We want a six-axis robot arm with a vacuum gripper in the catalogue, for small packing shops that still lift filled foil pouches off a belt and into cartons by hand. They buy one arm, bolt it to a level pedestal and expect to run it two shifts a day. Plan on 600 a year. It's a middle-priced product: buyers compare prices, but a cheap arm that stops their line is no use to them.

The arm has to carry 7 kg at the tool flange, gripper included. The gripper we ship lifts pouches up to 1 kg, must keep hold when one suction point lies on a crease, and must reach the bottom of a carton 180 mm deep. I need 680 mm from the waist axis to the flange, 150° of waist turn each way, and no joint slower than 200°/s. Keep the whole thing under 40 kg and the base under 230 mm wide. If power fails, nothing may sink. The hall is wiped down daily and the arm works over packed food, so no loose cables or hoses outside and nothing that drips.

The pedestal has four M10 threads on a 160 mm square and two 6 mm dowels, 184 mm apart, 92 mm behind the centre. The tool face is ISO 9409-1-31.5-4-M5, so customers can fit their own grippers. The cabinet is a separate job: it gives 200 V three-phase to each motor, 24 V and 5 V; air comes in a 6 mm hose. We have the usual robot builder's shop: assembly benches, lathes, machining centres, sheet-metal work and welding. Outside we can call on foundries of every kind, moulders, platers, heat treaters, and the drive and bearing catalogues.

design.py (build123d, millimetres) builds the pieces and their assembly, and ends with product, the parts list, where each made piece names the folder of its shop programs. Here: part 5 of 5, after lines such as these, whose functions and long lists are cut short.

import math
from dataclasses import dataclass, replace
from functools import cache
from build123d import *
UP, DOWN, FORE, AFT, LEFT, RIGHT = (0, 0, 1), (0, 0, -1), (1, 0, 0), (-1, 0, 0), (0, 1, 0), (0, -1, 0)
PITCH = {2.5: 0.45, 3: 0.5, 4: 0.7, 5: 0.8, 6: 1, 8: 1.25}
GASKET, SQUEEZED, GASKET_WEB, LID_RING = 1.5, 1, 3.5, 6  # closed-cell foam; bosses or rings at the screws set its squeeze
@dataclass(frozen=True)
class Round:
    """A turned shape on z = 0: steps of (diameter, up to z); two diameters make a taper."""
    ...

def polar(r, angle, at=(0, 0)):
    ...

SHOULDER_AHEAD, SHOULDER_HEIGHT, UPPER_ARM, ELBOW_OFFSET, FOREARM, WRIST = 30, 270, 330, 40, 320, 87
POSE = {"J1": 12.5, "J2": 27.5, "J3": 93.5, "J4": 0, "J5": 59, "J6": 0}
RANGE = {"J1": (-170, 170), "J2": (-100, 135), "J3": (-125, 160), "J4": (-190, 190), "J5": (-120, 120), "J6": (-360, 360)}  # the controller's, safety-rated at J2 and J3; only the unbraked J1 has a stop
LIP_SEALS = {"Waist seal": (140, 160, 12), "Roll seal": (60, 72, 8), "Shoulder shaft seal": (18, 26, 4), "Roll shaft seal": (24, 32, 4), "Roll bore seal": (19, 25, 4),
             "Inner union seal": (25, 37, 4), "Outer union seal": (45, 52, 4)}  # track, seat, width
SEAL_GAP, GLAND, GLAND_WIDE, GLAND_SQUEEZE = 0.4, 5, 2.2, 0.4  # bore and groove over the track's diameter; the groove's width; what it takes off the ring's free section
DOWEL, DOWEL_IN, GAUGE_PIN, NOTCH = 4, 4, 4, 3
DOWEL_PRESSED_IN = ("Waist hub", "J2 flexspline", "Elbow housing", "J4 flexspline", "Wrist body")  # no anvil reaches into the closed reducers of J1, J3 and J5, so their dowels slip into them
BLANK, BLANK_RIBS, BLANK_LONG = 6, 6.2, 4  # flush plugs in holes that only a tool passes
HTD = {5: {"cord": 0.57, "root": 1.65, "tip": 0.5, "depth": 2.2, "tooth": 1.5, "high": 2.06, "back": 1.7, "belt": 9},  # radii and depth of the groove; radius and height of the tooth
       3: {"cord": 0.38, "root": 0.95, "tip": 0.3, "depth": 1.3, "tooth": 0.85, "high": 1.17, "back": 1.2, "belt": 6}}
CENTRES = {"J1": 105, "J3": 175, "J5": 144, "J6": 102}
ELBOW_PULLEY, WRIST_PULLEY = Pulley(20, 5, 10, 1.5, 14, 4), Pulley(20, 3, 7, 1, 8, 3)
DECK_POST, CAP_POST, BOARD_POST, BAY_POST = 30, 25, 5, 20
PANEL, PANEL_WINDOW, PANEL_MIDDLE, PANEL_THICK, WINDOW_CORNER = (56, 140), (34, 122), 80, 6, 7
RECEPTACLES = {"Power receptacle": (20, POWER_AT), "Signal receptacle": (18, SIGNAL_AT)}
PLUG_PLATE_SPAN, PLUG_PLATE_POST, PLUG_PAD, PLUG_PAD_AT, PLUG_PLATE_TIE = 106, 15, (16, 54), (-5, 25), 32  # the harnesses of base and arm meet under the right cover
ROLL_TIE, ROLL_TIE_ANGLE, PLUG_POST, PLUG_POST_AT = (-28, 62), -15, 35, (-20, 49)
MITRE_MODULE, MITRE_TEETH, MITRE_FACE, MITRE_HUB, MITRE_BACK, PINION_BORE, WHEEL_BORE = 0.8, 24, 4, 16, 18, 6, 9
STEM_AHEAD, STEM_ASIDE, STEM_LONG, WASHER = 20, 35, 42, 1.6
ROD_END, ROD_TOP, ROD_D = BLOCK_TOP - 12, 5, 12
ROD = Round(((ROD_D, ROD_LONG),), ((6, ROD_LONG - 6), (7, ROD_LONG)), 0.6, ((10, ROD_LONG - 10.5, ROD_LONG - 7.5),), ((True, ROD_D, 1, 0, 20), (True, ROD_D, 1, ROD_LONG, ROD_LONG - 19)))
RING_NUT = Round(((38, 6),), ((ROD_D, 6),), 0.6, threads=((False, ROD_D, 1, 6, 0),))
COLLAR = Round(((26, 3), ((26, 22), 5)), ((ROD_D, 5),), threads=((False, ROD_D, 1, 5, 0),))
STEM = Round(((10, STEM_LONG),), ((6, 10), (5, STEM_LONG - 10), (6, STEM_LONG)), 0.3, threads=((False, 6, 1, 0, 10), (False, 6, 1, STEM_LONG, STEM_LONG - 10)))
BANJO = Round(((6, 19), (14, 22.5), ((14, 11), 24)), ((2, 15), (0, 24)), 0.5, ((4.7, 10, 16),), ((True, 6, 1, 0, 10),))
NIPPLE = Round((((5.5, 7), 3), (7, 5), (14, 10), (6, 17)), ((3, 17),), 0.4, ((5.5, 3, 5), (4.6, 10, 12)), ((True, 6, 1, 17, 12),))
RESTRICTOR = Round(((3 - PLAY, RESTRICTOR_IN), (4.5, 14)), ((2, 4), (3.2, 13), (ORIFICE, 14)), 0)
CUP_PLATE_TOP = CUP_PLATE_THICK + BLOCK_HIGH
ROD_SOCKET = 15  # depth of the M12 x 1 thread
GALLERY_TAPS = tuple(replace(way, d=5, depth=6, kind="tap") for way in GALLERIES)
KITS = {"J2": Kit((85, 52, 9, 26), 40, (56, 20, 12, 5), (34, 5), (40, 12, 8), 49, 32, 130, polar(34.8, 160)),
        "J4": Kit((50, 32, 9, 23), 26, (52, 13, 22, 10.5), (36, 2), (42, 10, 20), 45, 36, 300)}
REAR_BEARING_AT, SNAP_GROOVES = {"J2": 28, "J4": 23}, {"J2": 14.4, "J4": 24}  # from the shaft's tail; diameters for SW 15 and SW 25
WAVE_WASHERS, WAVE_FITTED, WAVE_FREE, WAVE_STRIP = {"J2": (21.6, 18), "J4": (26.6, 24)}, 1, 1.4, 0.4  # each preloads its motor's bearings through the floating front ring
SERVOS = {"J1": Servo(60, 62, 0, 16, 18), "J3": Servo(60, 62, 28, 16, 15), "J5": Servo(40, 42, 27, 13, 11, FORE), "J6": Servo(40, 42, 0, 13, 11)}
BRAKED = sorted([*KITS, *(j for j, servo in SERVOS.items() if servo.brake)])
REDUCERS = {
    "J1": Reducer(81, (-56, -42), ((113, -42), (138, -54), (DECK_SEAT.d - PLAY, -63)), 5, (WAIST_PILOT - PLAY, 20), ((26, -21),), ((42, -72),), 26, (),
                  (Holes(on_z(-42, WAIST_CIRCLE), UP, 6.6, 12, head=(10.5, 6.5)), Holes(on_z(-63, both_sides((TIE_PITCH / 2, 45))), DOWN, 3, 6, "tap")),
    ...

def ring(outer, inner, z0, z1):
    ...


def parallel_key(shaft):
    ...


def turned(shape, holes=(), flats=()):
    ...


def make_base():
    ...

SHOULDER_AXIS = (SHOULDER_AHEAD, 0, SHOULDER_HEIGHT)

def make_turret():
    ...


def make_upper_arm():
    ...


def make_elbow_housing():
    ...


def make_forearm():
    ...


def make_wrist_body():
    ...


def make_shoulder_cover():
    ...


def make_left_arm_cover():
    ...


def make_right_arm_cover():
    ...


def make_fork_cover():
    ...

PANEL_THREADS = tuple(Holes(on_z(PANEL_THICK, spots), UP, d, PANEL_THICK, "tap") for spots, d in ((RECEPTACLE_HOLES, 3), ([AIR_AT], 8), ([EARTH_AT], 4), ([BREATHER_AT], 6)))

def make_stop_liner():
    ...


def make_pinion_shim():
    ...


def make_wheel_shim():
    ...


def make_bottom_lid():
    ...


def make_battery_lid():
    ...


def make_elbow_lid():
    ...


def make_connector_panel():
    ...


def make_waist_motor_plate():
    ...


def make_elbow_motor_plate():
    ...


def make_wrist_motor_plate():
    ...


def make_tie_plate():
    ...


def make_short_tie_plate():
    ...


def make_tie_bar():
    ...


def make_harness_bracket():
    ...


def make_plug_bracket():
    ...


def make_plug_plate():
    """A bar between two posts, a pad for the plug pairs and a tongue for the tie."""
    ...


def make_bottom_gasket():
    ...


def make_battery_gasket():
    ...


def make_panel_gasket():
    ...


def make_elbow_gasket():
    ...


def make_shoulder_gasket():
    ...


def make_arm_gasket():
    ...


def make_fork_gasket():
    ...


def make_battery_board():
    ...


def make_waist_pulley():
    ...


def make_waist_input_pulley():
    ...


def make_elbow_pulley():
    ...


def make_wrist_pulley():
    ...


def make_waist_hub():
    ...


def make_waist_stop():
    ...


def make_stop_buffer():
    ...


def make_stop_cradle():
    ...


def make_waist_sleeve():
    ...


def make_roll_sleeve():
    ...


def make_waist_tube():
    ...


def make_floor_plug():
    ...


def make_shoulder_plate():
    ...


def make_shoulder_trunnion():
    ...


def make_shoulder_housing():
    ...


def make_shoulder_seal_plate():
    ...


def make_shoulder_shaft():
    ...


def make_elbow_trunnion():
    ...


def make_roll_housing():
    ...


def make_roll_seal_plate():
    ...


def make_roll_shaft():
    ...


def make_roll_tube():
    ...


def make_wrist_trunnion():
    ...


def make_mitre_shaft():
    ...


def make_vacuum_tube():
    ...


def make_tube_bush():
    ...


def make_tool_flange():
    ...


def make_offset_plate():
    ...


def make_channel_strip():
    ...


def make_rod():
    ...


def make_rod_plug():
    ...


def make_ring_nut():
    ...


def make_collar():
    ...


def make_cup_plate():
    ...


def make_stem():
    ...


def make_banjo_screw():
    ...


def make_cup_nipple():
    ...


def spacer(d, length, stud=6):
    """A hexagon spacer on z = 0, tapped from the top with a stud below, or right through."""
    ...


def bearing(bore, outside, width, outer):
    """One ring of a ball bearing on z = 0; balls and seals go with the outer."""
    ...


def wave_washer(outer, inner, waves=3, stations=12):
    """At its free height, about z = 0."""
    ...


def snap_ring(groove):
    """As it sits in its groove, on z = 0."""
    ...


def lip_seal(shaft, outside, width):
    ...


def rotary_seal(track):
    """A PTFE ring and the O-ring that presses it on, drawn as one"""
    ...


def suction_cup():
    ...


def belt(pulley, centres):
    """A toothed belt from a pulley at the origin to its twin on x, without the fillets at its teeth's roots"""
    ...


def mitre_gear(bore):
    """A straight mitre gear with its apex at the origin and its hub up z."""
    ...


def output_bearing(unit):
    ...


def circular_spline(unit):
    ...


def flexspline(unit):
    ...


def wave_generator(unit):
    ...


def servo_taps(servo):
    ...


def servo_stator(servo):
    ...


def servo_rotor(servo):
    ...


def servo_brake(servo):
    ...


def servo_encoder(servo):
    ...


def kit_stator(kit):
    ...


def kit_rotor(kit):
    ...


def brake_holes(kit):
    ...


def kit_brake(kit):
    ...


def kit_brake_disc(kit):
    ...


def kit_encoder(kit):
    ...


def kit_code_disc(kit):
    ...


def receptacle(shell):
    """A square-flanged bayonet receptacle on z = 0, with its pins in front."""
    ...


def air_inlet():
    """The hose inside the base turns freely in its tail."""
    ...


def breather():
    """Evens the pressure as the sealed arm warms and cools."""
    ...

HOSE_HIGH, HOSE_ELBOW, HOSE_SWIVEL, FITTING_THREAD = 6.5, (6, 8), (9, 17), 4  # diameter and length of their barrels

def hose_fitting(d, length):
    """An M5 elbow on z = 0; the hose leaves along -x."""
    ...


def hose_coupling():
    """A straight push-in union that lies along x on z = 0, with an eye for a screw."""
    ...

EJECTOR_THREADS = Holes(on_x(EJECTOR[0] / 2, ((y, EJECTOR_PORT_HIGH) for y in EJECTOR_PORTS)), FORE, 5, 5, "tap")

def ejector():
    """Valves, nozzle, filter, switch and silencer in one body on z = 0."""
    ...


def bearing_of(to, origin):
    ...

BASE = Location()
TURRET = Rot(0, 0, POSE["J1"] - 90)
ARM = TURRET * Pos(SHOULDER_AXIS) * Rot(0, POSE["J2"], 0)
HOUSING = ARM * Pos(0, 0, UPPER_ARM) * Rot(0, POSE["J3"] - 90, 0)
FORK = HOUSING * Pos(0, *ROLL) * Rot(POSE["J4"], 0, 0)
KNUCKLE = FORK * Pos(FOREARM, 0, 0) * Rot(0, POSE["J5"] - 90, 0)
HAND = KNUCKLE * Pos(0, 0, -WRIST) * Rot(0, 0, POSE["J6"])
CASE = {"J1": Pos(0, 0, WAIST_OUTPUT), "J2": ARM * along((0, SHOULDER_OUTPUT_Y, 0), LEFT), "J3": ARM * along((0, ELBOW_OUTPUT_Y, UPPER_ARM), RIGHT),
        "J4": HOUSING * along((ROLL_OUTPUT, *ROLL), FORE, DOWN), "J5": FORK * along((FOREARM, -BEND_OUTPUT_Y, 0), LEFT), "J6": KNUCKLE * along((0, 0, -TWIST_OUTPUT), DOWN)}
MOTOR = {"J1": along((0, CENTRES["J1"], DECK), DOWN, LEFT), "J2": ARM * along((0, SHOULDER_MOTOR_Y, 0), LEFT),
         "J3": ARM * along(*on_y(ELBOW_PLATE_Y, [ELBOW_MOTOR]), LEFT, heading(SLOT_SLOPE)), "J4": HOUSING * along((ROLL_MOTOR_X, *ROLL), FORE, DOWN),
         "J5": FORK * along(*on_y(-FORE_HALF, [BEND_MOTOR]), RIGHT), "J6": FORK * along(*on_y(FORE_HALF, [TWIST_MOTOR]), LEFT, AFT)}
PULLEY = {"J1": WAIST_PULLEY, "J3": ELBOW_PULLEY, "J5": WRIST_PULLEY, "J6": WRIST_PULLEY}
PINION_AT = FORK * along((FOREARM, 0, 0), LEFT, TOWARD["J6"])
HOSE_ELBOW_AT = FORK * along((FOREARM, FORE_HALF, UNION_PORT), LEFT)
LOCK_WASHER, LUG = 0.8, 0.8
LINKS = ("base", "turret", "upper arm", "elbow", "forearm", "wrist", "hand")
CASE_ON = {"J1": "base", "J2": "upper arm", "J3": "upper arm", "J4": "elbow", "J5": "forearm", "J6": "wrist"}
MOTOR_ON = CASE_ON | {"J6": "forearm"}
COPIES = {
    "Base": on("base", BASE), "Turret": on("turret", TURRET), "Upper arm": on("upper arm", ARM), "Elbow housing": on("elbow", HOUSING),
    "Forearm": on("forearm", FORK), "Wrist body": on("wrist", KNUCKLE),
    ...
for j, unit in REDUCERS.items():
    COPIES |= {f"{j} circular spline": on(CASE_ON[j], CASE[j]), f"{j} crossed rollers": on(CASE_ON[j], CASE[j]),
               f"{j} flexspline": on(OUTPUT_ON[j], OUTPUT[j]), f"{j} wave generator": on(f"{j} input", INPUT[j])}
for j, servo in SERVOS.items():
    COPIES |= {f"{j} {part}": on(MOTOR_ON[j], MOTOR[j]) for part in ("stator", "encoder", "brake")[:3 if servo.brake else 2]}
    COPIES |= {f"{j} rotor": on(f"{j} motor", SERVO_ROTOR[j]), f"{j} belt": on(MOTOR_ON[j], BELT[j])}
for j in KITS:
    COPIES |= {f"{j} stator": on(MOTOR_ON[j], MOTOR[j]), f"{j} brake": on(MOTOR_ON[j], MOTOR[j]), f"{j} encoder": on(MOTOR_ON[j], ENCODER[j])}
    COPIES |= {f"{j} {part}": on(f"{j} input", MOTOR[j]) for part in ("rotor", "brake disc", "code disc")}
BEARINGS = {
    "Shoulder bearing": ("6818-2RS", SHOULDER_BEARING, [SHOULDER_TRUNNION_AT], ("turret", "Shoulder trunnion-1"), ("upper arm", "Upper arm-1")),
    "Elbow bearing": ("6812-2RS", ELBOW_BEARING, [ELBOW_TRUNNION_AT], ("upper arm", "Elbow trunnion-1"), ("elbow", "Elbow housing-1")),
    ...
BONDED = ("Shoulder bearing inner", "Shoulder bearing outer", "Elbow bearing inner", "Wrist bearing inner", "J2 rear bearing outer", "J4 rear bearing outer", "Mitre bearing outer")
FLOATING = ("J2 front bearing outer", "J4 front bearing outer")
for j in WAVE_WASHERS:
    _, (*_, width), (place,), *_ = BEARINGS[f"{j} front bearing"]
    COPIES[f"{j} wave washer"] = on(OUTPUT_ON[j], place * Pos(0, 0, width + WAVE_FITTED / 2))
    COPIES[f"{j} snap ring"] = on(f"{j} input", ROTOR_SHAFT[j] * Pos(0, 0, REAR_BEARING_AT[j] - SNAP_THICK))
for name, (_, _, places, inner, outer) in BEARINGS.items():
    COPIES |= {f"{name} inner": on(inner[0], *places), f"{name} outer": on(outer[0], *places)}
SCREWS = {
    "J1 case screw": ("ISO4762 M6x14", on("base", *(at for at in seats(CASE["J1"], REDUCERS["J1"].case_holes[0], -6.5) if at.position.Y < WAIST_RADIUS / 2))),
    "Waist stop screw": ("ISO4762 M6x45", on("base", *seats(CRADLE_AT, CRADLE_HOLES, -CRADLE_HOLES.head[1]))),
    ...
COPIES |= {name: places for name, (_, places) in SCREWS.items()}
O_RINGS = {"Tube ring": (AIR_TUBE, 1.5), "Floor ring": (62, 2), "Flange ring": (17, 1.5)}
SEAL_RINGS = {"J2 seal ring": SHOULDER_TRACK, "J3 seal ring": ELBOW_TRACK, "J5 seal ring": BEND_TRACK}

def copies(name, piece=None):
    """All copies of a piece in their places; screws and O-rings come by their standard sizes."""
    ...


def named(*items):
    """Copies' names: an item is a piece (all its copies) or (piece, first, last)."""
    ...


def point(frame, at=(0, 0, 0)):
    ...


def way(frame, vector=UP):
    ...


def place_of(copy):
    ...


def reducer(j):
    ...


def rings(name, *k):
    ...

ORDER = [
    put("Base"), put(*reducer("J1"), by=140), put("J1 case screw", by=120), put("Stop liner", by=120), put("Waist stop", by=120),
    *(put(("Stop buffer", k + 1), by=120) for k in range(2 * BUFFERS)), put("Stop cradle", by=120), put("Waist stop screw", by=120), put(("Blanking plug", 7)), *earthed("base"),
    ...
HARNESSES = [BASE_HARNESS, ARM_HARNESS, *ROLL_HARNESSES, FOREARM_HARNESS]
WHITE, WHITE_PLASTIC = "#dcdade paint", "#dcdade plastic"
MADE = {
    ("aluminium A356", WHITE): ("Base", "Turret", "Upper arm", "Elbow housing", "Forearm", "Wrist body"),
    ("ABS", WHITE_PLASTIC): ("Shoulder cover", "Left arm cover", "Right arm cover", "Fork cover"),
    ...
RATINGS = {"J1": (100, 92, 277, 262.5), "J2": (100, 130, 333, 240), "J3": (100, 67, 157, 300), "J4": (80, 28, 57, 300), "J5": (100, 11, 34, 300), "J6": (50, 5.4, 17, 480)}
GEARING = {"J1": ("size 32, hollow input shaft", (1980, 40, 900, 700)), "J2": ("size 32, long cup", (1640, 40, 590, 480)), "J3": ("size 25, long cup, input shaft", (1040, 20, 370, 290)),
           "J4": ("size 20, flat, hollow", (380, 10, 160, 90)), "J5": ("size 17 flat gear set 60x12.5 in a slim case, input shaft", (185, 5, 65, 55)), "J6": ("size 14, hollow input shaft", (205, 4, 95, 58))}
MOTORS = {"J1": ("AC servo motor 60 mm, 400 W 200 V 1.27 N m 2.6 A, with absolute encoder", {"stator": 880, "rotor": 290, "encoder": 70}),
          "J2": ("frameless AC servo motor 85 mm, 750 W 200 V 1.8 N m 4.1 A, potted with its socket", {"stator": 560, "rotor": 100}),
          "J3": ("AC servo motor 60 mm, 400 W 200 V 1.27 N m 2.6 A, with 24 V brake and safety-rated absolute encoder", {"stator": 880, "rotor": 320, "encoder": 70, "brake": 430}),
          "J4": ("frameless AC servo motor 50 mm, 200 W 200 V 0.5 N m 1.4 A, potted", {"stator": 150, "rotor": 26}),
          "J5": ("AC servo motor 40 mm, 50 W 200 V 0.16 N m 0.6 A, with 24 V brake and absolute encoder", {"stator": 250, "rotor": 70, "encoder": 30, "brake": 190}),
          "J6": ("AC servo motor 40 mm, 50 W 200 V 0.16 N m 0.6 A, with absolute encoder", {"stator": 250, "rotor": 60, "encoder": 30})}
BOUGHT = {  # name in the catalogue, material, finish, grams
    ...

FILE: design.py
    "J4 encoder": ("hollow absolute encoder kit 42 mm, 5 V, 17 bit, multi-turn", "PBT-GF30", "black plastic", 15), "J4 code disc": ("hollow absolute encoder kit 42 mm, 5 V, 17 bit, multi-turn", "steel", "steel", 8),
    "Mitre pinion": ("mitre gear, module 0.8, 24 teeth, bore 6 with keyway, hardened", "steel", "blackened steel", 14), "Mitre wheel": ("mitre gear, module 0.8, 24 teeth, bore 9 with keyway, hardened", "steel", "blackened steel", 11),
    "Large key": ("parallel key DIN 6885 A 5x5x10", "steel C45", "steel", 1.8), "Small key": ("parallel key DIN 6885 A 2x2x6", "steel C45", "steel", 0.2),
    "Blanking plug": ("flush blanking plug 6x4", "LDPE", WHITE_PLASTIC, 0.1),
    "Suction cup": ("bellows suction cup 20 mm, food silicone", "silicone", "#e8e8f0 rubber", 1),
    "Power receptacle": ("bayonet receptacle, shell 20, 39 solder contacts 7.5 A 600 V", "aluminium", "nickel", 35),  # flange gaskets are drawn as part of the flange
    "Signal receptacle": ("bayonet receptacle, shell 18, key position W, 32 solder contacts", "aluminium", "nickel", 30),
    "Breather": ("sintered breather M6", "brass", "nickel", 3), "Lid ring": ("shim ring DIN 988 3x6x1", "stainless steel 304", "stainless steel", 0.2),
    "Air inlet": ("rotary bulkhead push-in fitting M8, 6 mm to 4 mm hose", "brass", "nickel", 12), "Hose elbow": ("push-in elbow M5, 4 mm hose", "brass", "nickel", 4),
    "Hose swivel": ("push-in elbow M5 with ball-bearing rotary outlet, 4 mm hose", "brass", "nickel", 9), "Hose coupling": ("push-in union with eye, 4 mm hose", "PBT-GF30", "black plastic", 3),
    "Restrictor": ("flow restrictor insert 0.6 mm with 0.15 mm strainer", "stainless steel 303", "stainless steel", 0.8),
    "Ejector": ("vacuum ejector, 0.7 mm nozzle, 12 l/min, -0.88 bar, with 24 V 0.5 W normally open suction and normally closed blow-off valves, filter, vacuum switch and silencer", "PBT-GF30", "light grey plastic", 45),
    "Plug post": ("hexagon spacer M3x35 male-female", "steel", "zinc steel", 7), "Plug plate spacer": ("hexagon spacer M3x15 male-female", "steel", "zinc steel", 3),
    "Deck spacer": ("hexagon spacer M3x30 male-female", "steel", "zinc steel", 6), "Cover spacer": ("hexagon spacer M4x25 male-female", "brass", "nickel", 8),
    "Earth lock washer": ("serrated lock washer DIN 6798 A 4.3", "spring steel", "zinc steel", 0.2),
    "Board spacer": ("hexagon spacer M3x5 female", "brass", "nickel", 1), "Bay post": ("hexagon spacer M3x20 female", "brass", "nickel", 3)}
SPACERS = {"Deck spacer": (3, DECK_POST, 5), "Cover spacer": (4, CAP_POST, 5.5), "Board spacer": (3, BOARD_POST, 0), "Bay post": (3, BAY_POST, 0),
           "Plug post": (3, PLUG_POST, 5), "Plug plate spacer": (3, PLUG_PLATE_POST, 5)}


def thread(male, d, start, end, pitch=None):
    return {"male": male, "d": d, "pitch": pitch or PITCH[d], "from": list(start), "to": list(end)}


def tapped(*groups):
    return [thread(False, h.d, spot, Vector(spot) - Vector(h.out) * h.depth) for h in groups if h.kind == "tap" for spot in h.spots]


def chased(shape):
    return [thread(male, d, (0, 0, z0), (0, 0, z1), pitch) for male, d, pitch, z0, z1 in shape.threads]


PIECES = {name: {"folder": name.lower().replace(" ", "_"), "material": material, "finish": finish} for (material, finish), names in MADE.items() for name in names}
PIECES |= {name: dict(zip(("bought", "material", "finish", "grams"), row)) for name, row in BOUGHT.items()}
PIECES |= {name: {"bought": size, "finish": "stainless steel" if "7380" in size else "blackened steel"} for name, (size, _) in SCREWS.items()}
PIECES["J2 output screw"] = {"bought": f"{SCREWS['J2 output screw'][0]} 10.9", "finish": "blackened steel"}  # tightened to 11 N m: their grip carries the shoulder's torque
PIECES |= {name: {"bought": f"ORING {bore}x{cord}", "material": "rubber FKM"} for name, (bore, cord) in O_RINGS.items()}
PIECES |= {name: {"bought": "shaft seal {}x{}x{} FKM".format(*size), "material": "rubber FKM", "finish": "black rubber"} for name, size in LIP_SEALS.items()}
PIECES |= {name: {"bought": f"rotary seal {track}x{track + GLAND}x{GLAND_WIDE}, PTFE on FKM", "material": "rubber FKM", "finish": "black rubber"} for name, track in SEAL_RINGS.items()}
PIECES |= {name: {"bought": f"ISO2338 {DOWEL}x{2 * DOWEL_IN}"} for name in ("Output dowel", "Hub dowel")}
PIECES |= {"Board nut": {"bought": "ISO4032 M3"}, "Sealing washer": {"bought": "NYLON M6"}, "Flange dowel": {"bought": "ISO2338 5x10"}}
PIECES |= {f"{j} wave washer": {"bought": f"wave spring washer {inner}x{outer}x{WAVE_STRIP}", "material": "spring steel", "finish": "steel", "flexible": True} for j, (outer, inner) in WAVE_WASHERS.items()}
PIECES |= {f"{j} snap ring": {"bought": f"snap ring for shafts SW {BEARINGS[f'{j} rear bearing'][1][0]}", "material": "spring steel", "finish": "blackened steel", "flexible": True} for j in SNAP_GROOVES}
for name, (number, size, *_) in BEARINGS.items():
    PIECES |= {part: {"bought": "ball bearing {} {}x{}x{}".format(number, *size), "material": "steel", "finish": "steel"} for part in rings(name)}
for j, unit in REDUCERS.items():
    for part, grams, holes in zip(reducer(j), GEARING[j][1], (unit.case_holes, (), unit.output_holes, unit.shaft_holes)):
        PIECES[part] = {"bought": f"strain wave reducer {GEARING[j][0]}, {RATINGS[j][0]}:1, sealed crossed roller bearing", "material": "steel", "finish": "steel", "grams": grams, "threads": tapped(*holes)}
    for part, grams in MOTORS[j][1].items():
        PIECES[f"{j} {part}"] = {"bought": MOTORS[j][0], "material": "steel", "finish": "steel" if part == "rotor" else "copper" if j in KITS else "black paint", "grams": grams}
PIECES["J6 circular spline"]["finish"] = "chrome"  # the only case in the open
for j, pulley in PULLEY.items():
    PIECES[f"{j} belt"] = {"bought": f"toothed belt HTD {2 * CENTRES[j] + pulley.teeth * pulley.pitch}-{pulley.pitch}M-{HTD[pulley.pitch]['belt']}", "material": "rubber CR", "finish": "black rubber"}
    PIECES[f"{j} stator"]["threads"] = tapped(servo_taps(SERVOS[j]))
for name, (d, length, stud) in SPACERS.items():
    PIECES[name]["threads"] = [thread(False, d, (0, 0, length), (0, 0, length - 9 if stud else 0)), thread(True, d, (0, 0, 0), (0, 0, -stud))][:2 if stud else 1]
for name, threads in {"Connector panel": tapped(*PANEL_THREADS), "Ejector": tapped(EJECTOR_THREADS), **{f"{j} brake": tapped(*brake_holes(kit)) for j, kit in KITS.items()},
                      **{name: [thread(True, d, (0, 0, 0), (0, 0, -length))] for name, d, length in (
                          ("Air inlet", 8, PANEL_THICK), ("Breather", 6, PANEL_THICK), ("Hose elbow", 5, FITTING_THREAD), ("Hose swivel", 5, FITTING_THREAD))},
                      "Rod": chased(ROD), "Ring nut": chased(RING_NUT), "Collar": chased(COLLAR), "Stem": chased(STEM),
                      "Banjo screw": chased(BANJO), "Cup nipple": chased(NIPPLE), "Cup plate": [thread(False, ROD_D, (0, 0, CUP_PLATE_TOP), (0, 0, CUP_PLATE_TOP - ROD_SOCKET), 1), *tapped(*GALLERY_TAPS)]}.items():
    PIECES[name]["threads"] = threads

BODIES = {link: [] for link in LINKS}
for name, places in COPIES.items():
    for k, (body, _) in enumerate(places, 1):
        BODIES.setdefault(body, []).append(f"{name}-{k}")

AXES = {"J1": (BASE, UP), "J2": (ARM, LEFT), "J3": (HOUSING, LEFT), "J4": (CASE["J4"], UP), "J5": (KNUCKLE, LEFT), "J6": (HAND, UP)}


def hinge(name, carrier, body, frame, axis=UP):
    return {"name": name, "type": "hinge", "on": carrier, "moves": body, "at": point(frame), "axis": way(frame, axis)}


def reaching(swing, out, up, roll=0, twist=0):
    """Joint values that move the wrist so far out and up, with the flange still level."""
    wrist = (TURRET.inverse() * KNUCKLE).position + Vector(out, 0, up) - Vector(SHOULDER_AXIS)
    forearm = math.hypot(FOREARM, ELBOW_OFFSET)
    fold = math.degrees(math.acos((wrist.length ** 2 - UPPER_ARM ** 2 - forearm ** 2) / (2 * UPPER_ARM * forearm)))
    shoulder = math.degrees(math.atan2(wrist.X, wrist.Z)) - bearing_of(polar(forearm, fold, (UPPER_ARM, 0)), (0, 0)) - POSE["J2"]
    elbow = fold + math.degrees(math.atan2(ELBOW_OFFSET, FOREARM)) - POSE["J3"]
    return {"J1": swing, "J2": round(shoulder, 1), "J3": round(elbow, 1), "J4": roll, "J5": round(-shoulder - elbow, 1), "J6": twist}


if __name__ == "__main__":
    assembly = Compound(children=[
        BASE * make_base(),  # Base-1
        TURRET * make_turret(),  # Turret-1
        ARM * make_upper_arm(),  # Upper arm-1
        HOUSING * make_elbow_housing(),  # Elbow housing-1
        FORK * make_forearm(),  # Forearm-1
        KNUCKLE * make_wrist_body(),  # Wrist body-1
        *copies("Shoulder cover", make_shoulder_cover()),  # Shoulder cover
        *copies("Left arm cover", make_left_arm_cover()),  # Left arm cover
        *copies("Right arm cover", make_right_arm_cover()),  # Right arm cover
        *copies("Fork cover", make_fork_cover()),  # Fork cover
        *copies("Bottom lid", make_bottom_lid()),  # Bottom lid
        *copies("Bottom gasket", make_bottom_gasket()),  # Bottom gasket
        *copies("Battery lid", make_battery_lid()),  # Battery lid
        *copies("Battery gasket", make_battery_gasket()),  # Battery gasket
        *copies("Battery board", make_battery_board()),  # Battery board
        *copies("Connector panel", make_connector_panel()),  # Connector panel
        *copies("Panel gasket", make_panel_gasket()),  # Panel gasket
        *copies("Elbow lid", make_elbow_lid()),  # Elbow lid
        *copies("Elbow gasket", make_elbow_gasket()),  # Elbow gasket
        *copies("Shoulder gasket", make_shoulder_gasket()),  # Shoulder gasket
        *copies("Arm gasket", make_arm_gasket()),  # Arm gasket
        *copies("Fork gasket", make_fork_gasket()),  # Fork gasket
        *copies("Waist stop", make_waist_stop()),  # Waist stop
        *copies("Stop cradle", make_stop_cradle()),  # Stop cradle
        *copies("Stop buffer", make_stop_buffer()),  # Stop buffer
        *copies("Stop liner", make_stop_liner()),  # Stop liner
        *copies("Output dowel", turned(Round(((DOWEL, 2 * DOWEL_IN),)))),  # Output dowel
        *copies("Hub dowel", turned(Round(((DOWEL, 2 * DOWEL_IN),)))),  # Hub dowel
        *copies("Blanking plug", turned(Round(((BLANK_RIBS, BLANK_LONG),), edge=0.3))),  # Blanking plug
        *copies("Large key", parallel_key(ELBOW_PULLEY.bore)),  # Large key
        *copies("Small key", parallel_key(WRIST_PULLEY.bore)),  # Small key
        *copies("Floor ring"),  # Floor ring
        *copies("Breather", breather()),  # Breather
        *copies("Lid ring", ring(LID_RING, 3.1, 0, SQUEEZED)),  # Lid ring
        *copies("Waist hub", make_waist_hub()),  # Waist hub
        *copies("Waist tube", make_waist_tube()),  # Waist tube
        *copies("Floor plug", make_floor_plug()),  # Floor plug
        *copies("Waist motor plate", make_waist_motor_plate()),  # Waist motor plate
        *copies("Waist pulley", make_waist_pulley()),  # Waist pulley
        *copies("Waist input pulley", make_waist_input_pulley()),  # Waist input pulley
        *copies("Shoulder plate", make_shoulder_plate()),  # Shoulder plate
        *copies("Shoulder trunnion", make_shoulder_trunnion()),  # Shoulder trunnion
        *copies("Shoulder housing", make_shoulder_housing()),  # Shoulder housing
        *copies("Shoulder shaft", make_shoulder_shaft()),  # Shoulder shaft
        *copies("Elbow trunnion", make_elbow_trunnion()),  # Elbow trunnion
        *copies("Elbow motor plate", make_elbow_motor_plate()),  # Elbow motor plate
        *copies("Elbow pulley", make_elbow_pulley()),  # Elbow pulley
        *copies("Roll housing", make_roll_housing()),  # Roll housing
        *copies("Roll shaft", make_roll_shaft()),  # Roll shaft
        *copies("Roll tube", make_roll_tube()),  # Roll tube
        *copies("Wrist motor plate", make_wrist_motor_plate()),  # Wrist motor plate
        *copies("Wrist pulley", make_wrist_pulley()),  # Wrist pulley
        *copies("Wrist trunnion", make_wrist_trunnion()),  # Wrist trunnion
        *copies("Mitre shaft", make_mitre_shaft()),  # Mitre shaft
        *copies("Vacuum tube", make_vacuum_tube()),  # Vacuum tube
        *copies("Tube bush", make_tube_bush()),  # Tube bush
        *copies("Tie plate", make_tie_plate()),  # Tie plate
        *copies("Short tie plate", make_short_tie_plate()),  # Short tie plate
        *copies("Tie bar", make_tie_bar()),  # Tie bar
        *copies("Harness bracket", make_harness_bracket()),  # Harness bracket
        *copies("Plug bracket", make_plug_bracket()),  # Plug bracket
        *copies("Plug plate", make_plug_plate()),  # Plug plate
        *copies("Tool flange", make_tool_flange()),  # Tool flange
        *copies("Offset plate", make_offset_plate()),  # Offset plate
        *copies("Channel strip", make_channel_strip()),  # Channel strip
        *copies("Rod", make_rod()),  # Rod
        *copies("Rod plug", make_rod_plug()),  # Rod plug
        *copies("Ring nut", make_ring_nut()),  # Ring nut
        *copies("Collar", make_collar()),  # Collar
        *copies("Cup plate", make_cup_plate()),  # Cup plate
        *copies("Stem", make_stem()),  # Stem
        *copies("Banjo screw", make_banjo_screw()),  # Banjo screw
        *copies("Cup nipple", make_cup_nipple()),  # Cup nipple
        *copies("Suction cup", suction_cup()),  # Suction cup
        *copies("Sealing washer", ring(12, 6.4, 0, WASHER)),  # Sealing washer
        *copies("Flange dowel", turned(Round(((5, 10),)))),  # Flange dowel
        *copies("Power receptacle", receptacle(RECEPTACLES["Power receptacle"][0])),  # Power receptacle
        *copies("Signal receptacle", receptacle(RECEPTACLES["Signal receptacle"][0])),  # Signal receptacle
        *copies("Air inlet", air_inlet()),  # Air inlet
        *copies("Earth lock washer", ring(8, 4.3, 0, LOCK_WASHER)),  # Earth lock washer
        *copies("Ejector", ejector()),  # Ejector
        *copies("Hose elbow", hose_fitting(*HOSE_ELBOW)),  # Hose elbow
        *copies("Hose swivel", hose_fitting(*HOSE_SWIVEL)),  # Hose swivel
        *copies("Hose coupling", hose_coupling()),  # Hose coupling
        *copies("Restrictor", turned(RESTRICTOR)),  # Restrictor
        *copies("Mitre pinion", mitre_gear(PINION_BORE)),  # Mitre pinion
        *copies("Mitre wheel", mitre_gear(WHEEL_BORE)),  # Mitre wheel
        *copies("Pinion shim", make_pinion_shim()),  # Pinion shim
        *copies("Wheel shim", make_wheel_shim()),  # Wheel shim
        *copies("Waist sleeve", make_waist_sleeve()),  # Waist sleeve
        *copies("Roll sleeve", make_roll_sleeve()),  # Roll sleeve
        *copies("Shoulder seal plate", make_shoulder_seal_plate()),  # Shoulder seal plate
        *copies("Roll seal plate", make_roll_seal_plate()),  # Roll seal plate
        *copies("Waist seal", lip_seal(*LIP_SEALS["Waist seal"])),  # Waist seal
        *copies("Roll seal", lip_seal(*LIP_SEALS["Roll seal"])),  # Roll seal
        *copies("Shoulder shaft seal", lip_seal(*LIP_SEALS["Shoulder shaft seal"])),  # Shoulder shaft seal
        *copies("Roll shaft seal", lip_seal(*LIP_SEALS["Roll shaft seal"])),  # Roll shaft seal
        *copies("Roll bore seal", lip_seal(*LIP_SEALS["Roll bore seal"])),  # Roll bore seal
        *copies("Inner union seal", lip_seal(*LIP_SEALS["Inner union seal"])),  # Inner union seal
        *copies("Outer union seal", lip_seal(*LIP_SEALS["Outer union seal"])),  # Outer union seal
        *copies("Tube ring"),  # Tube ring
        *copies("Flange ring"),  # Flange ring
        *copies("Deck spacer", spacer(*SPACERS["Deck spacer"])),  # Deck spacer
        *copies("Cover spacer", spacer(*SPACERS["Cover spacer"])),  # Cover spacer
        *copies("Bay post", spacer(*SPACERS["Bay post"])),  # Bay post
        *copies("Plug post", spacer(*SPACERS["Plug post"])),  # Plug post
        *copies("Plug plate spacer", spacer(*SPACERS["Plug plate spacer"])),  # Plug plate spacer
        *copies("Board spacer", spacer(*SPACERS["Board spacer"])),  # Board spacer
        *copies("Board nut", spacer(3, 2.4, 0)),  # Board nut
        *copies("J1 circular spline", circular_spline(REDUCERS["J1"])),  # J1 circular spline
        *copies("J1 crossed rollers", output_bearing(REDUCERS["J1"])),  # J1 crossed rollers
        *copies("J1 flexspline", flexspline(REDUCERS["J1"])),  # J1 flexspline
        *copies("J1 wave generator", wave_generator(REDUCERS["J1"])),  # J1 wave generator
        *copies("J2 circular spline", circular_spline(REDUCERS["J2"])),  # J2 circular spline
        *copies("J2 crossed rollers", output_bearing(REDUCERS["J2"])),  # J2 crossed rollers
        *copies("J2 flexspline", flexspline(REDUCERS["J2"])),  # J2 flexspline
        *copies("J2 wave generator", wave_generator(REDUCERS["J2"])),  # J2 wave generator
        *copies("J2 seal ring", rotary_seal(SEAL_RINGS["J2 seal ring"])),  # J2 seal ring
        *copies("J3 circular spline", circular_spline(REDUCERS["J3"])),  # J3 circular spline
        *copies("J3 crossed rollers", output_bearing(REDUCERS["J3"])),  # J3 crossed rollers
        *copies("J3 flexspline", flexspline(REDUCERS["J3"])),  # J3 flexspline
        *copies("J3 wave generator", wave_generator(REDUCERS["J3"])),  # J3 wave generator
        *copies("J3 seal ring", rotary_seal(SEAL_RINGS["J3 seal ring"])),  # J3 seal ring
        *copies("J4 circular spline", circular_spline(REDUCERS["J4"])),  # J4 circular spline
        *copies("J4 crossed rollers", output_bearing(REDUCERS["J4"])),  # J4 crossed rollers
        *copies("J4 flexspline", flexspline(REDUCERS["J4"])),  # J4 flexspline
        *copies("J4 wave generator", wave_generator(REDUCERS["J4"])),  # J4 wave generator
        *copies("J5 circular spline", circular_spline(REDUCERS["J5"])),  # J5 circular spline
        *copies("J5 crossed rollers", output_bearing(REDUCERS["J5"])),  # J5 crossed rollers
        *copies("J5 flexspline", flexspline(REDUCERS["J5"])),  # J5 flexspline
        *copies("J5 wave generator", wave_generator(REDUCERS["J5"])),  # J5 wave generator

        *copies("J5 seal ring", rotary_seal(SEAL_RINGS["J5 seal ring"])),  # J5 seal ring
        *copies("J6 circular spline", circular_spline(REDUCERS["J6"])),  # J6 circular spline
        *copies("J6 crossed rollers", output_bearing(REDUCERS["J6"])),  # J6 crossed rollers
        *copies("J6 flexspline", flexspline(REDUCERS["J6"])),  # J6 flexspline
        *copies("J6 wave generator", wave_generator(REDUCERS["J6"])),  # J6 wave generator
        *copies("J1 stator", servo_stator(SERVOS["J1"])),  # J1 stator
        *copies("J1 encoder", servo_encoder(SERVOS["J1"])),  # J1 encoder
        *copies("J1 rotor", servo_rotor(SERVOS["J1"])),  # J1 rotor
        *copies("J1 belt", belt(PULLEY["J1"], CENTRES["J1"])),  # J1 belt
        *copies("J3 stator", servo_stator(SERVOS["J3"])),  # J3 stator
        *copies("J3 encoder", servo_encoder(SERVOS["J3"])),  # J3 encoder
        *copies("J3 brake", servo_brake(SERVOS["J3"])),  # J3 brake
        *copies("J3 rotor", servo_rotor(SERVOS["J3"])),  # J3 rotor
        *copies("J3 belt", belt(PULLEY["J3"], CENTRES["J3"])),  # J3 belt
        *copies("J5 stator", servo_stator(SERVOS["J5"])),  # J5 stator
        *copies("J5 encoder", servo_encoder(SERVOS["J5"])),  # J5 encoder
        *copies("J5 brake", servo_brake(SERVOS["J5"])),  # J5 brake
        *copies("J5 rotor", servo_rotor(SERVOS["J5"])),  # J5 rotor
        *copies("J5 belt", belt(PULLEY["J5"], CENTRES["J5"])),  # J5 belt
        *copies("J6 stator", servo_stator(SERVOS["J6"])),  # J6 stator
        *copies("J6 encoder", servo_encoder(SERVOS["J6"])),  # J6 encoder
        *copies("J6 rotor", servo_rotor(SERVOS["J6"])),  # J6 rotor
        *copies("J6 belt", belt(PULLEY["J6"], CENTRES["J6"])),  # J6 belt
        *copies("J2 stator", kit_stator(KITS["J2"])),  # J2 stator
        *copies("J2 brake", kit_brake(KITS["J2"])),  # J2 brake
        *copies("J2 encoder", kit_encoder(KITS["J2"])),  # J2 encoder
        *copies("J2 rotor", kit_rotor(KITS["J2"])),  # J2 rotor
        *copies("J2 brake disc", kit_brake_disc(KITS["J2"])),  # J2 brake disc
        *copies("J2 code disc", kit_code_disc(KITS["J2"])),  # J2 code disc
        *copies("J2 wave washer", wave_washer(*WAVE_WASHERS["J2"])),  # J2 wave washer
        *copies("J2 snap ring", snap_ring(SNAP_GROOVES["J2"])),  # J2 snap ring
        *copies("J4 stator", kit_stator(KITS["J4"])),  # J4 stator
        *copies("J4 brake", kit_brake(KITS["J4"])),  # J4 brake
        *copies("J4 encoder", kit_encoder(KITS["J4"])),  # J4 encoder
        *copies("J4 rotor", kit_rotor(KITS["J4"])),  # J4 rotor
        *copies("J4 brake disc", kit_brake_disc(KITS["J4"])),  # J4 brake disc
        *copies("J4 code disc", kit_code_disc(KITS["J4"])),  # J4 code disc
        *copies("J4 wave washer", wave_washer(*WAVE_WASHERS["J4"])),  # J4 wave washer
        *copies("J4 snap ring", snap_ring(SNAP_GROOVES["J4"])),  # J4 snap ring
        *copies("Shoulder bearing inner", bearing(*BEARINGS["Shoulder bearing"][1], outer=False)),  # Shoulder bearing inner
        *copies("Shoulder bearing outer", bearing(*BEARINGS["Shoulder bearing"][1], outer=True)),  # Shoulder bearing outer
        *copies("Elbow bearing inner", bearing(*BEARINGS["Elbow bearing"][1], outer=False)),  # Elbow bearing inner
        *copies("Elbow bearing outer", bearing(*BEARINGS["Elbow bearing"][1], outer=True)),  # Elbow bearing outer
        *copies("Wrist bearing inner", bearing(*BEARINGS["Wrist bearing"][1], outer=False)),  # Wrist bearing inner
        *copies("Wrist bearing outer", bearing(*BEARINGS["Wrist bearing"][1], outer=True)),  # Wrist bearing outer
        *copies("J2 rear bearing inner", bearing(*BEARINGS["J2 rear bearing"][1], outer=False)),  # J2 rear bearing inner
        *copies("J2 rear bearing outer", bearing(*BEARINGS["J2 rear bearing"][1], outer=True)),  # J2 rear bearing outer
        *copies("J2 front bearing inner", bearing(*BEARINGS["J2 front bearing"][1], outer=False)),  # J2 front bearing inner
        *copies("J2 front bearing outer", bearing(*BEARINGS["J2 front bearing"][1], outer=True)),  # J2 front bearing outer
        *copies("J4 rear bearing inner", bearing(*BEARINGS["J4 rear bearing"][1], outer=False)),  # J4 rear bearing inner
        *copies("J4 rear bearing outer", bearing(*BEARINGS["J4 rear bearing"][1], outer=True)),  # J4 rear bearing outer
        *copies("J4 front bearing inner", bearing(*BEARINGS["J4 front bearing"][1], outer=False)),  # J4 front bearing inner
        *copies("J4 front bearing outer", bearing(*BEARINGS["J4 front bearing"][1], outer=True)),  # J4 front bearing outer
        *copies("Mitre bearing inner", bearing(*BEARINGS["Mitre bearing"][1], outer=False)),  # Mitre bearing inner
        *copies("Mitre bearing outer", bearing(*BEARINGS["Mitre bearing"][1], outer=True)),  # Mitre bearing outer
        *copies("J1 case screw"),  # J1 case screw
        *copies("Waist stop screw"),  # Waist stop screw
        *copies("J1 output screw"),  # J1 output screw
        *copies("Waist hub screw"),  # Waist hub screw
        *copies("Waist tube screw"),  # Waist tube screw
        *copies("Input pulley screw"),  # Input pulley screw
        *copies("Waist plate screw"),  # Waist plate screw
        *copies("Large motor screw"),  # Large motor screw
        *copies("Small motor screw"),  # Small motor screw
        *copies("J2 case screw"),  # J2 case screw
        *copies("J2 output screw"),  # J2 output screw
        *copies("Shoulder plate screw"),  # Shoulder plate screw
        *copies("Trunnion screw"),  # Trunnion screw
        *copies("J3 case screw"),  # J3 case screw
        *copies("J3 output screw"),  # J3 output screw
        *copies("Elbow plate screw"),  # Elbow plate screw
        *copies("J4 case screw"),  # J4 case screw
        *copies("J4 output screw"),  # J4 output screw
        *copies("Fork screw"),  # Fork screw
        *copies("J5 output screw"),  # J5 output screw
        *copies("Wrist plate screw"),  # Wrist plate screw
        *copies("J6 case screw"),  # J6 case screw
        *copies("J6 output screw"),  # J6 output screw
        *copies("Tool screw"),  # Tool screw
        *copies("Brake screw"),  # Brake screw
        *copies("Encoder screw"),  # Encoder screw
        *copies("Waist set screw"),  # Waist set screw
        *copies("Elbow set screw"),  # Elbow set screw
        *copies("Wrist set screw"),  # Wrist set screw
        *copies("Grease plug"),  # Grease plug
        *copies("Gallery plug"),  # Gallery plug
        *copies("Zero plug"),  # Zero plug
        *copies("Tie plate screw"),  # Tie plate screw
        *copies("Bay post screw"),  # Bay post screw
        *copies("Bracket screw"),  # Bracket screw
        *copies("Plug plate screw"),  # Plug plate screw
        *copies("Ejector screw"),  # Ejector screw
        *copies("Receptacle screw"),  # Receptacle screw
        *copies("Earth screw"),  # Earth screw
        *copies("Panel screw"),  # Panel screw
        *copies("Bottom lid screw"),  # Bottom lid screw
        *copies("Battery lid screw"),  # Battery lid screw
        *copies("Board screw"),  # Board screw
        *copies("Elbow lid screw"),  # Elbow lid screw
        *copies("Cover screw"),  # Cover screw
        *copies("Fork cover screw"),  # Fork cover screw
    ])

    product = {
        "name": "Six-axis pouch-packing robot arm with vacuum gripper",
        "yearly": 600,
        "pieces": PIECES,
        "bodies": BODIES,
        "joins": [  # every thread is set with locking compound, which also seals those in lids and in the vacuum's way; these joins are left out
            *([copy, seat[1], "glue" if part in BONDED else "press"] for name, (*_, inner, outer) in BEARINGS.items() for part, seat in zip(rings(name), (inner, outer))
              for copy in named(part) if part not in FLOATING),
            *(join for j, joint in (("J2", "Shoulder"), ("J4", "Roll")) for join in (
                *([f"{j} {part}-1", f"{joint} shaft-1", "glue"] for part in ("rotor", "code disc", "wave generator")), [f"{j} stator-1", f"{joint} housing-1", "glue"],
                [f"{joint} seal plate-1", f"{joint} housing-1", "glue"], [f"{joint} shaft seal-1", f"{joint} seal plate-1", "press"], [f"{j} snap ring-1", f"{joint} shaft-1", "snap"])),
            ["Waist seal-1", "Base-1", "press"], ["Roll seal-1", "Elbow housing-1", "press"], ["Floor plug-1", "Turret-1", "press"],
            ["Waist sleeve-1", "Turret-1", "glue"], ["Roll sleeve-1", "Forearm-1", "glue"], ["Roll tube-1", "J4 flexspline-1", "glue"], ["Roll bore seal-1", "J4 flexspline-1", "press"],
            ["Inner union seal-1", "Wrist body-1", "press"], ["Outer union seal-1", "Wrist body-1", "press"], ["Hub dowel-1", "Waist hub-1", "press"],
            *([dowel, seat, "press"] for dowel, seat in zip(named("Output dowel"), named(*DOWEL_PRESSED_IN))),
            *([plug, f"{link.capitalize()}-1", "press"] for plug, (link, _) in zip(named("Blanking plug"), COPIES["Blanking plug"])),
            ["Tube bush-1", "Wrist body-1", "glue"], ["Vacuum tube-1", "Tube bush-1", "glue"], ["Flange dowel-1", "Offset plate-1", "press"], ["Rod plug-1", "Rod-1", "glue"],
            ["Mitre pinion-1", "Mitre shaft-1", "glue"], ["Mitre wheel-1", "J6 wave generator-1", "glue"], ["Channel strip-1", "Offset plate-1", "glue"],
            *([buffer, "Stop liner-1", "rests"] for buffer in named("Stop buffer")),  # free to slide and bulge in the closed channel
            *([frame, link, "glue"] for name, link in (("Shoulder gasket", "Turret-1"), ("Arm gasket", "Upper arm-1"), ("Fork gasket", "Forearm-1")) for frame in named(name)),
            *([restrictor, nipple, "glue"] for restrictor, nipple in zip(named("Restrictor"), named("Cup nipple"))),
            *([cup, nipple, "press"] for cup, nipple in zip(named("Suction cup"), named("Cup nipple")))],  # stretched over a barb
        "joints": [
            *(hinge(j, carrier, body, *AXES[j]) | {"range": [end - POSE[j] for end in RANGE[j]]} for j, carrier, body in zip(AXES, LINKS, LINKS[1:])),
            *(hinge(f"{j} input", CASE_ON[j], f"{j} input", *AXES[j]) for j in AXES),
            *(hinge(f"{j} motor", MOTOR_ON[j], f"{j} motor", MOTOR[j]) for j in SERVOS),
            hinge("J6 mitre", "wrist", "J6 mitre", PINION_AT)],  # its bearings sit in the forearm's trunnion, on the J5 axis; its turn is counted from the wrist
        "couples": [
            *({"follows": f"{j} input", "drive": j, "ratio": RATINGS[j][0] * (1 if j == "J2" else -1), "between": [f"{j} wave generator-1", f"{j} flexspline-1"], "unit": True} for j in AXES),
            {"follows": "J6 mitre", "drive": "J6 input", "ratio": 1, "between": ["Mitre pinion-1", "Mitre wheel-1"]},
            {"follows": "J1 motor", "drive": "J1 input", "between": ["Waist pulley-1", "Waist input pulley-1"], "belt": "J1 belt-1"},
            {"follows": "J3 motor", "drive": "J3 input", "between": ["Elbow pulley-1", "Elbow pulley-2"], "belt": "J3 belt-1"},
            {"follows": "J5 motor", "drive": "J5 input", "between": ["Wrist pulley-1", "Wrist pulley-2"], "belt": "J5 belt-1"},
            {"follows": "J6 motor", "drive": "J6 mitre", "between": ["Wrist pulley-3", "Wrist pulley-4"], "belt": "J6 belt-1"}],
        "drives": [{"joint": j, "by": [f"{j} stator-1", f"{j} rotor-1"], "rated": rated, "peak": peak, "speed": speed, "brake": j in BRAKED} | ({"with": "J5"} if j == "J6" else {})
                   for j, (_, rated, peak, speed) in RATINGS.items()],
        "tools": [{"on": "Tool flange-1", "at": point(HAND), "payload_kg": 6.3}],  # the arm's rating, 7 kg with the gripper; these four cups lift pouches up to 1 kg
        "harnesses": HARNESSES,
        "order": ORDER,
        "show": [
            {"move": reaching(0, 0, -30), "seconds": 0.5}, {"move": reaching(0, -30, 170), "seconds": 0.8},
            {"move": reaching(50, -70, 190, 35, -180), "seconds": 0.8}, {"move": reaching(100, 20, 170, 0, -270), "seconds": 0.8},
            {"move": reaching(100, 20, -20, 0, -270), "seconds": 0.8}, {"move": reaching(100, 20, 170, 0, -270), "seconds": 0.7},
            {"move": reaching(-35, -20, 120, 0, 95), "seconds": 1.3}, {"move": reaching(0, 0, 0), "seconds": 0.9}],
        "spec": {"grams": 35700,
                 "mates": [["Tool flange-1", "PCD 31.5"]],
                 "flows": [{"of": "air", "bar": -0.8, "in": point(place_of("Cup nipple-1"), (0, 0, 2)), "out": point(HOSE_ELBOW_AT, (-5, 0, HOSE_HIGH)), "bore": 0.5}]},
        "stands": False,
        "mounted": ["Base-1"],
    }
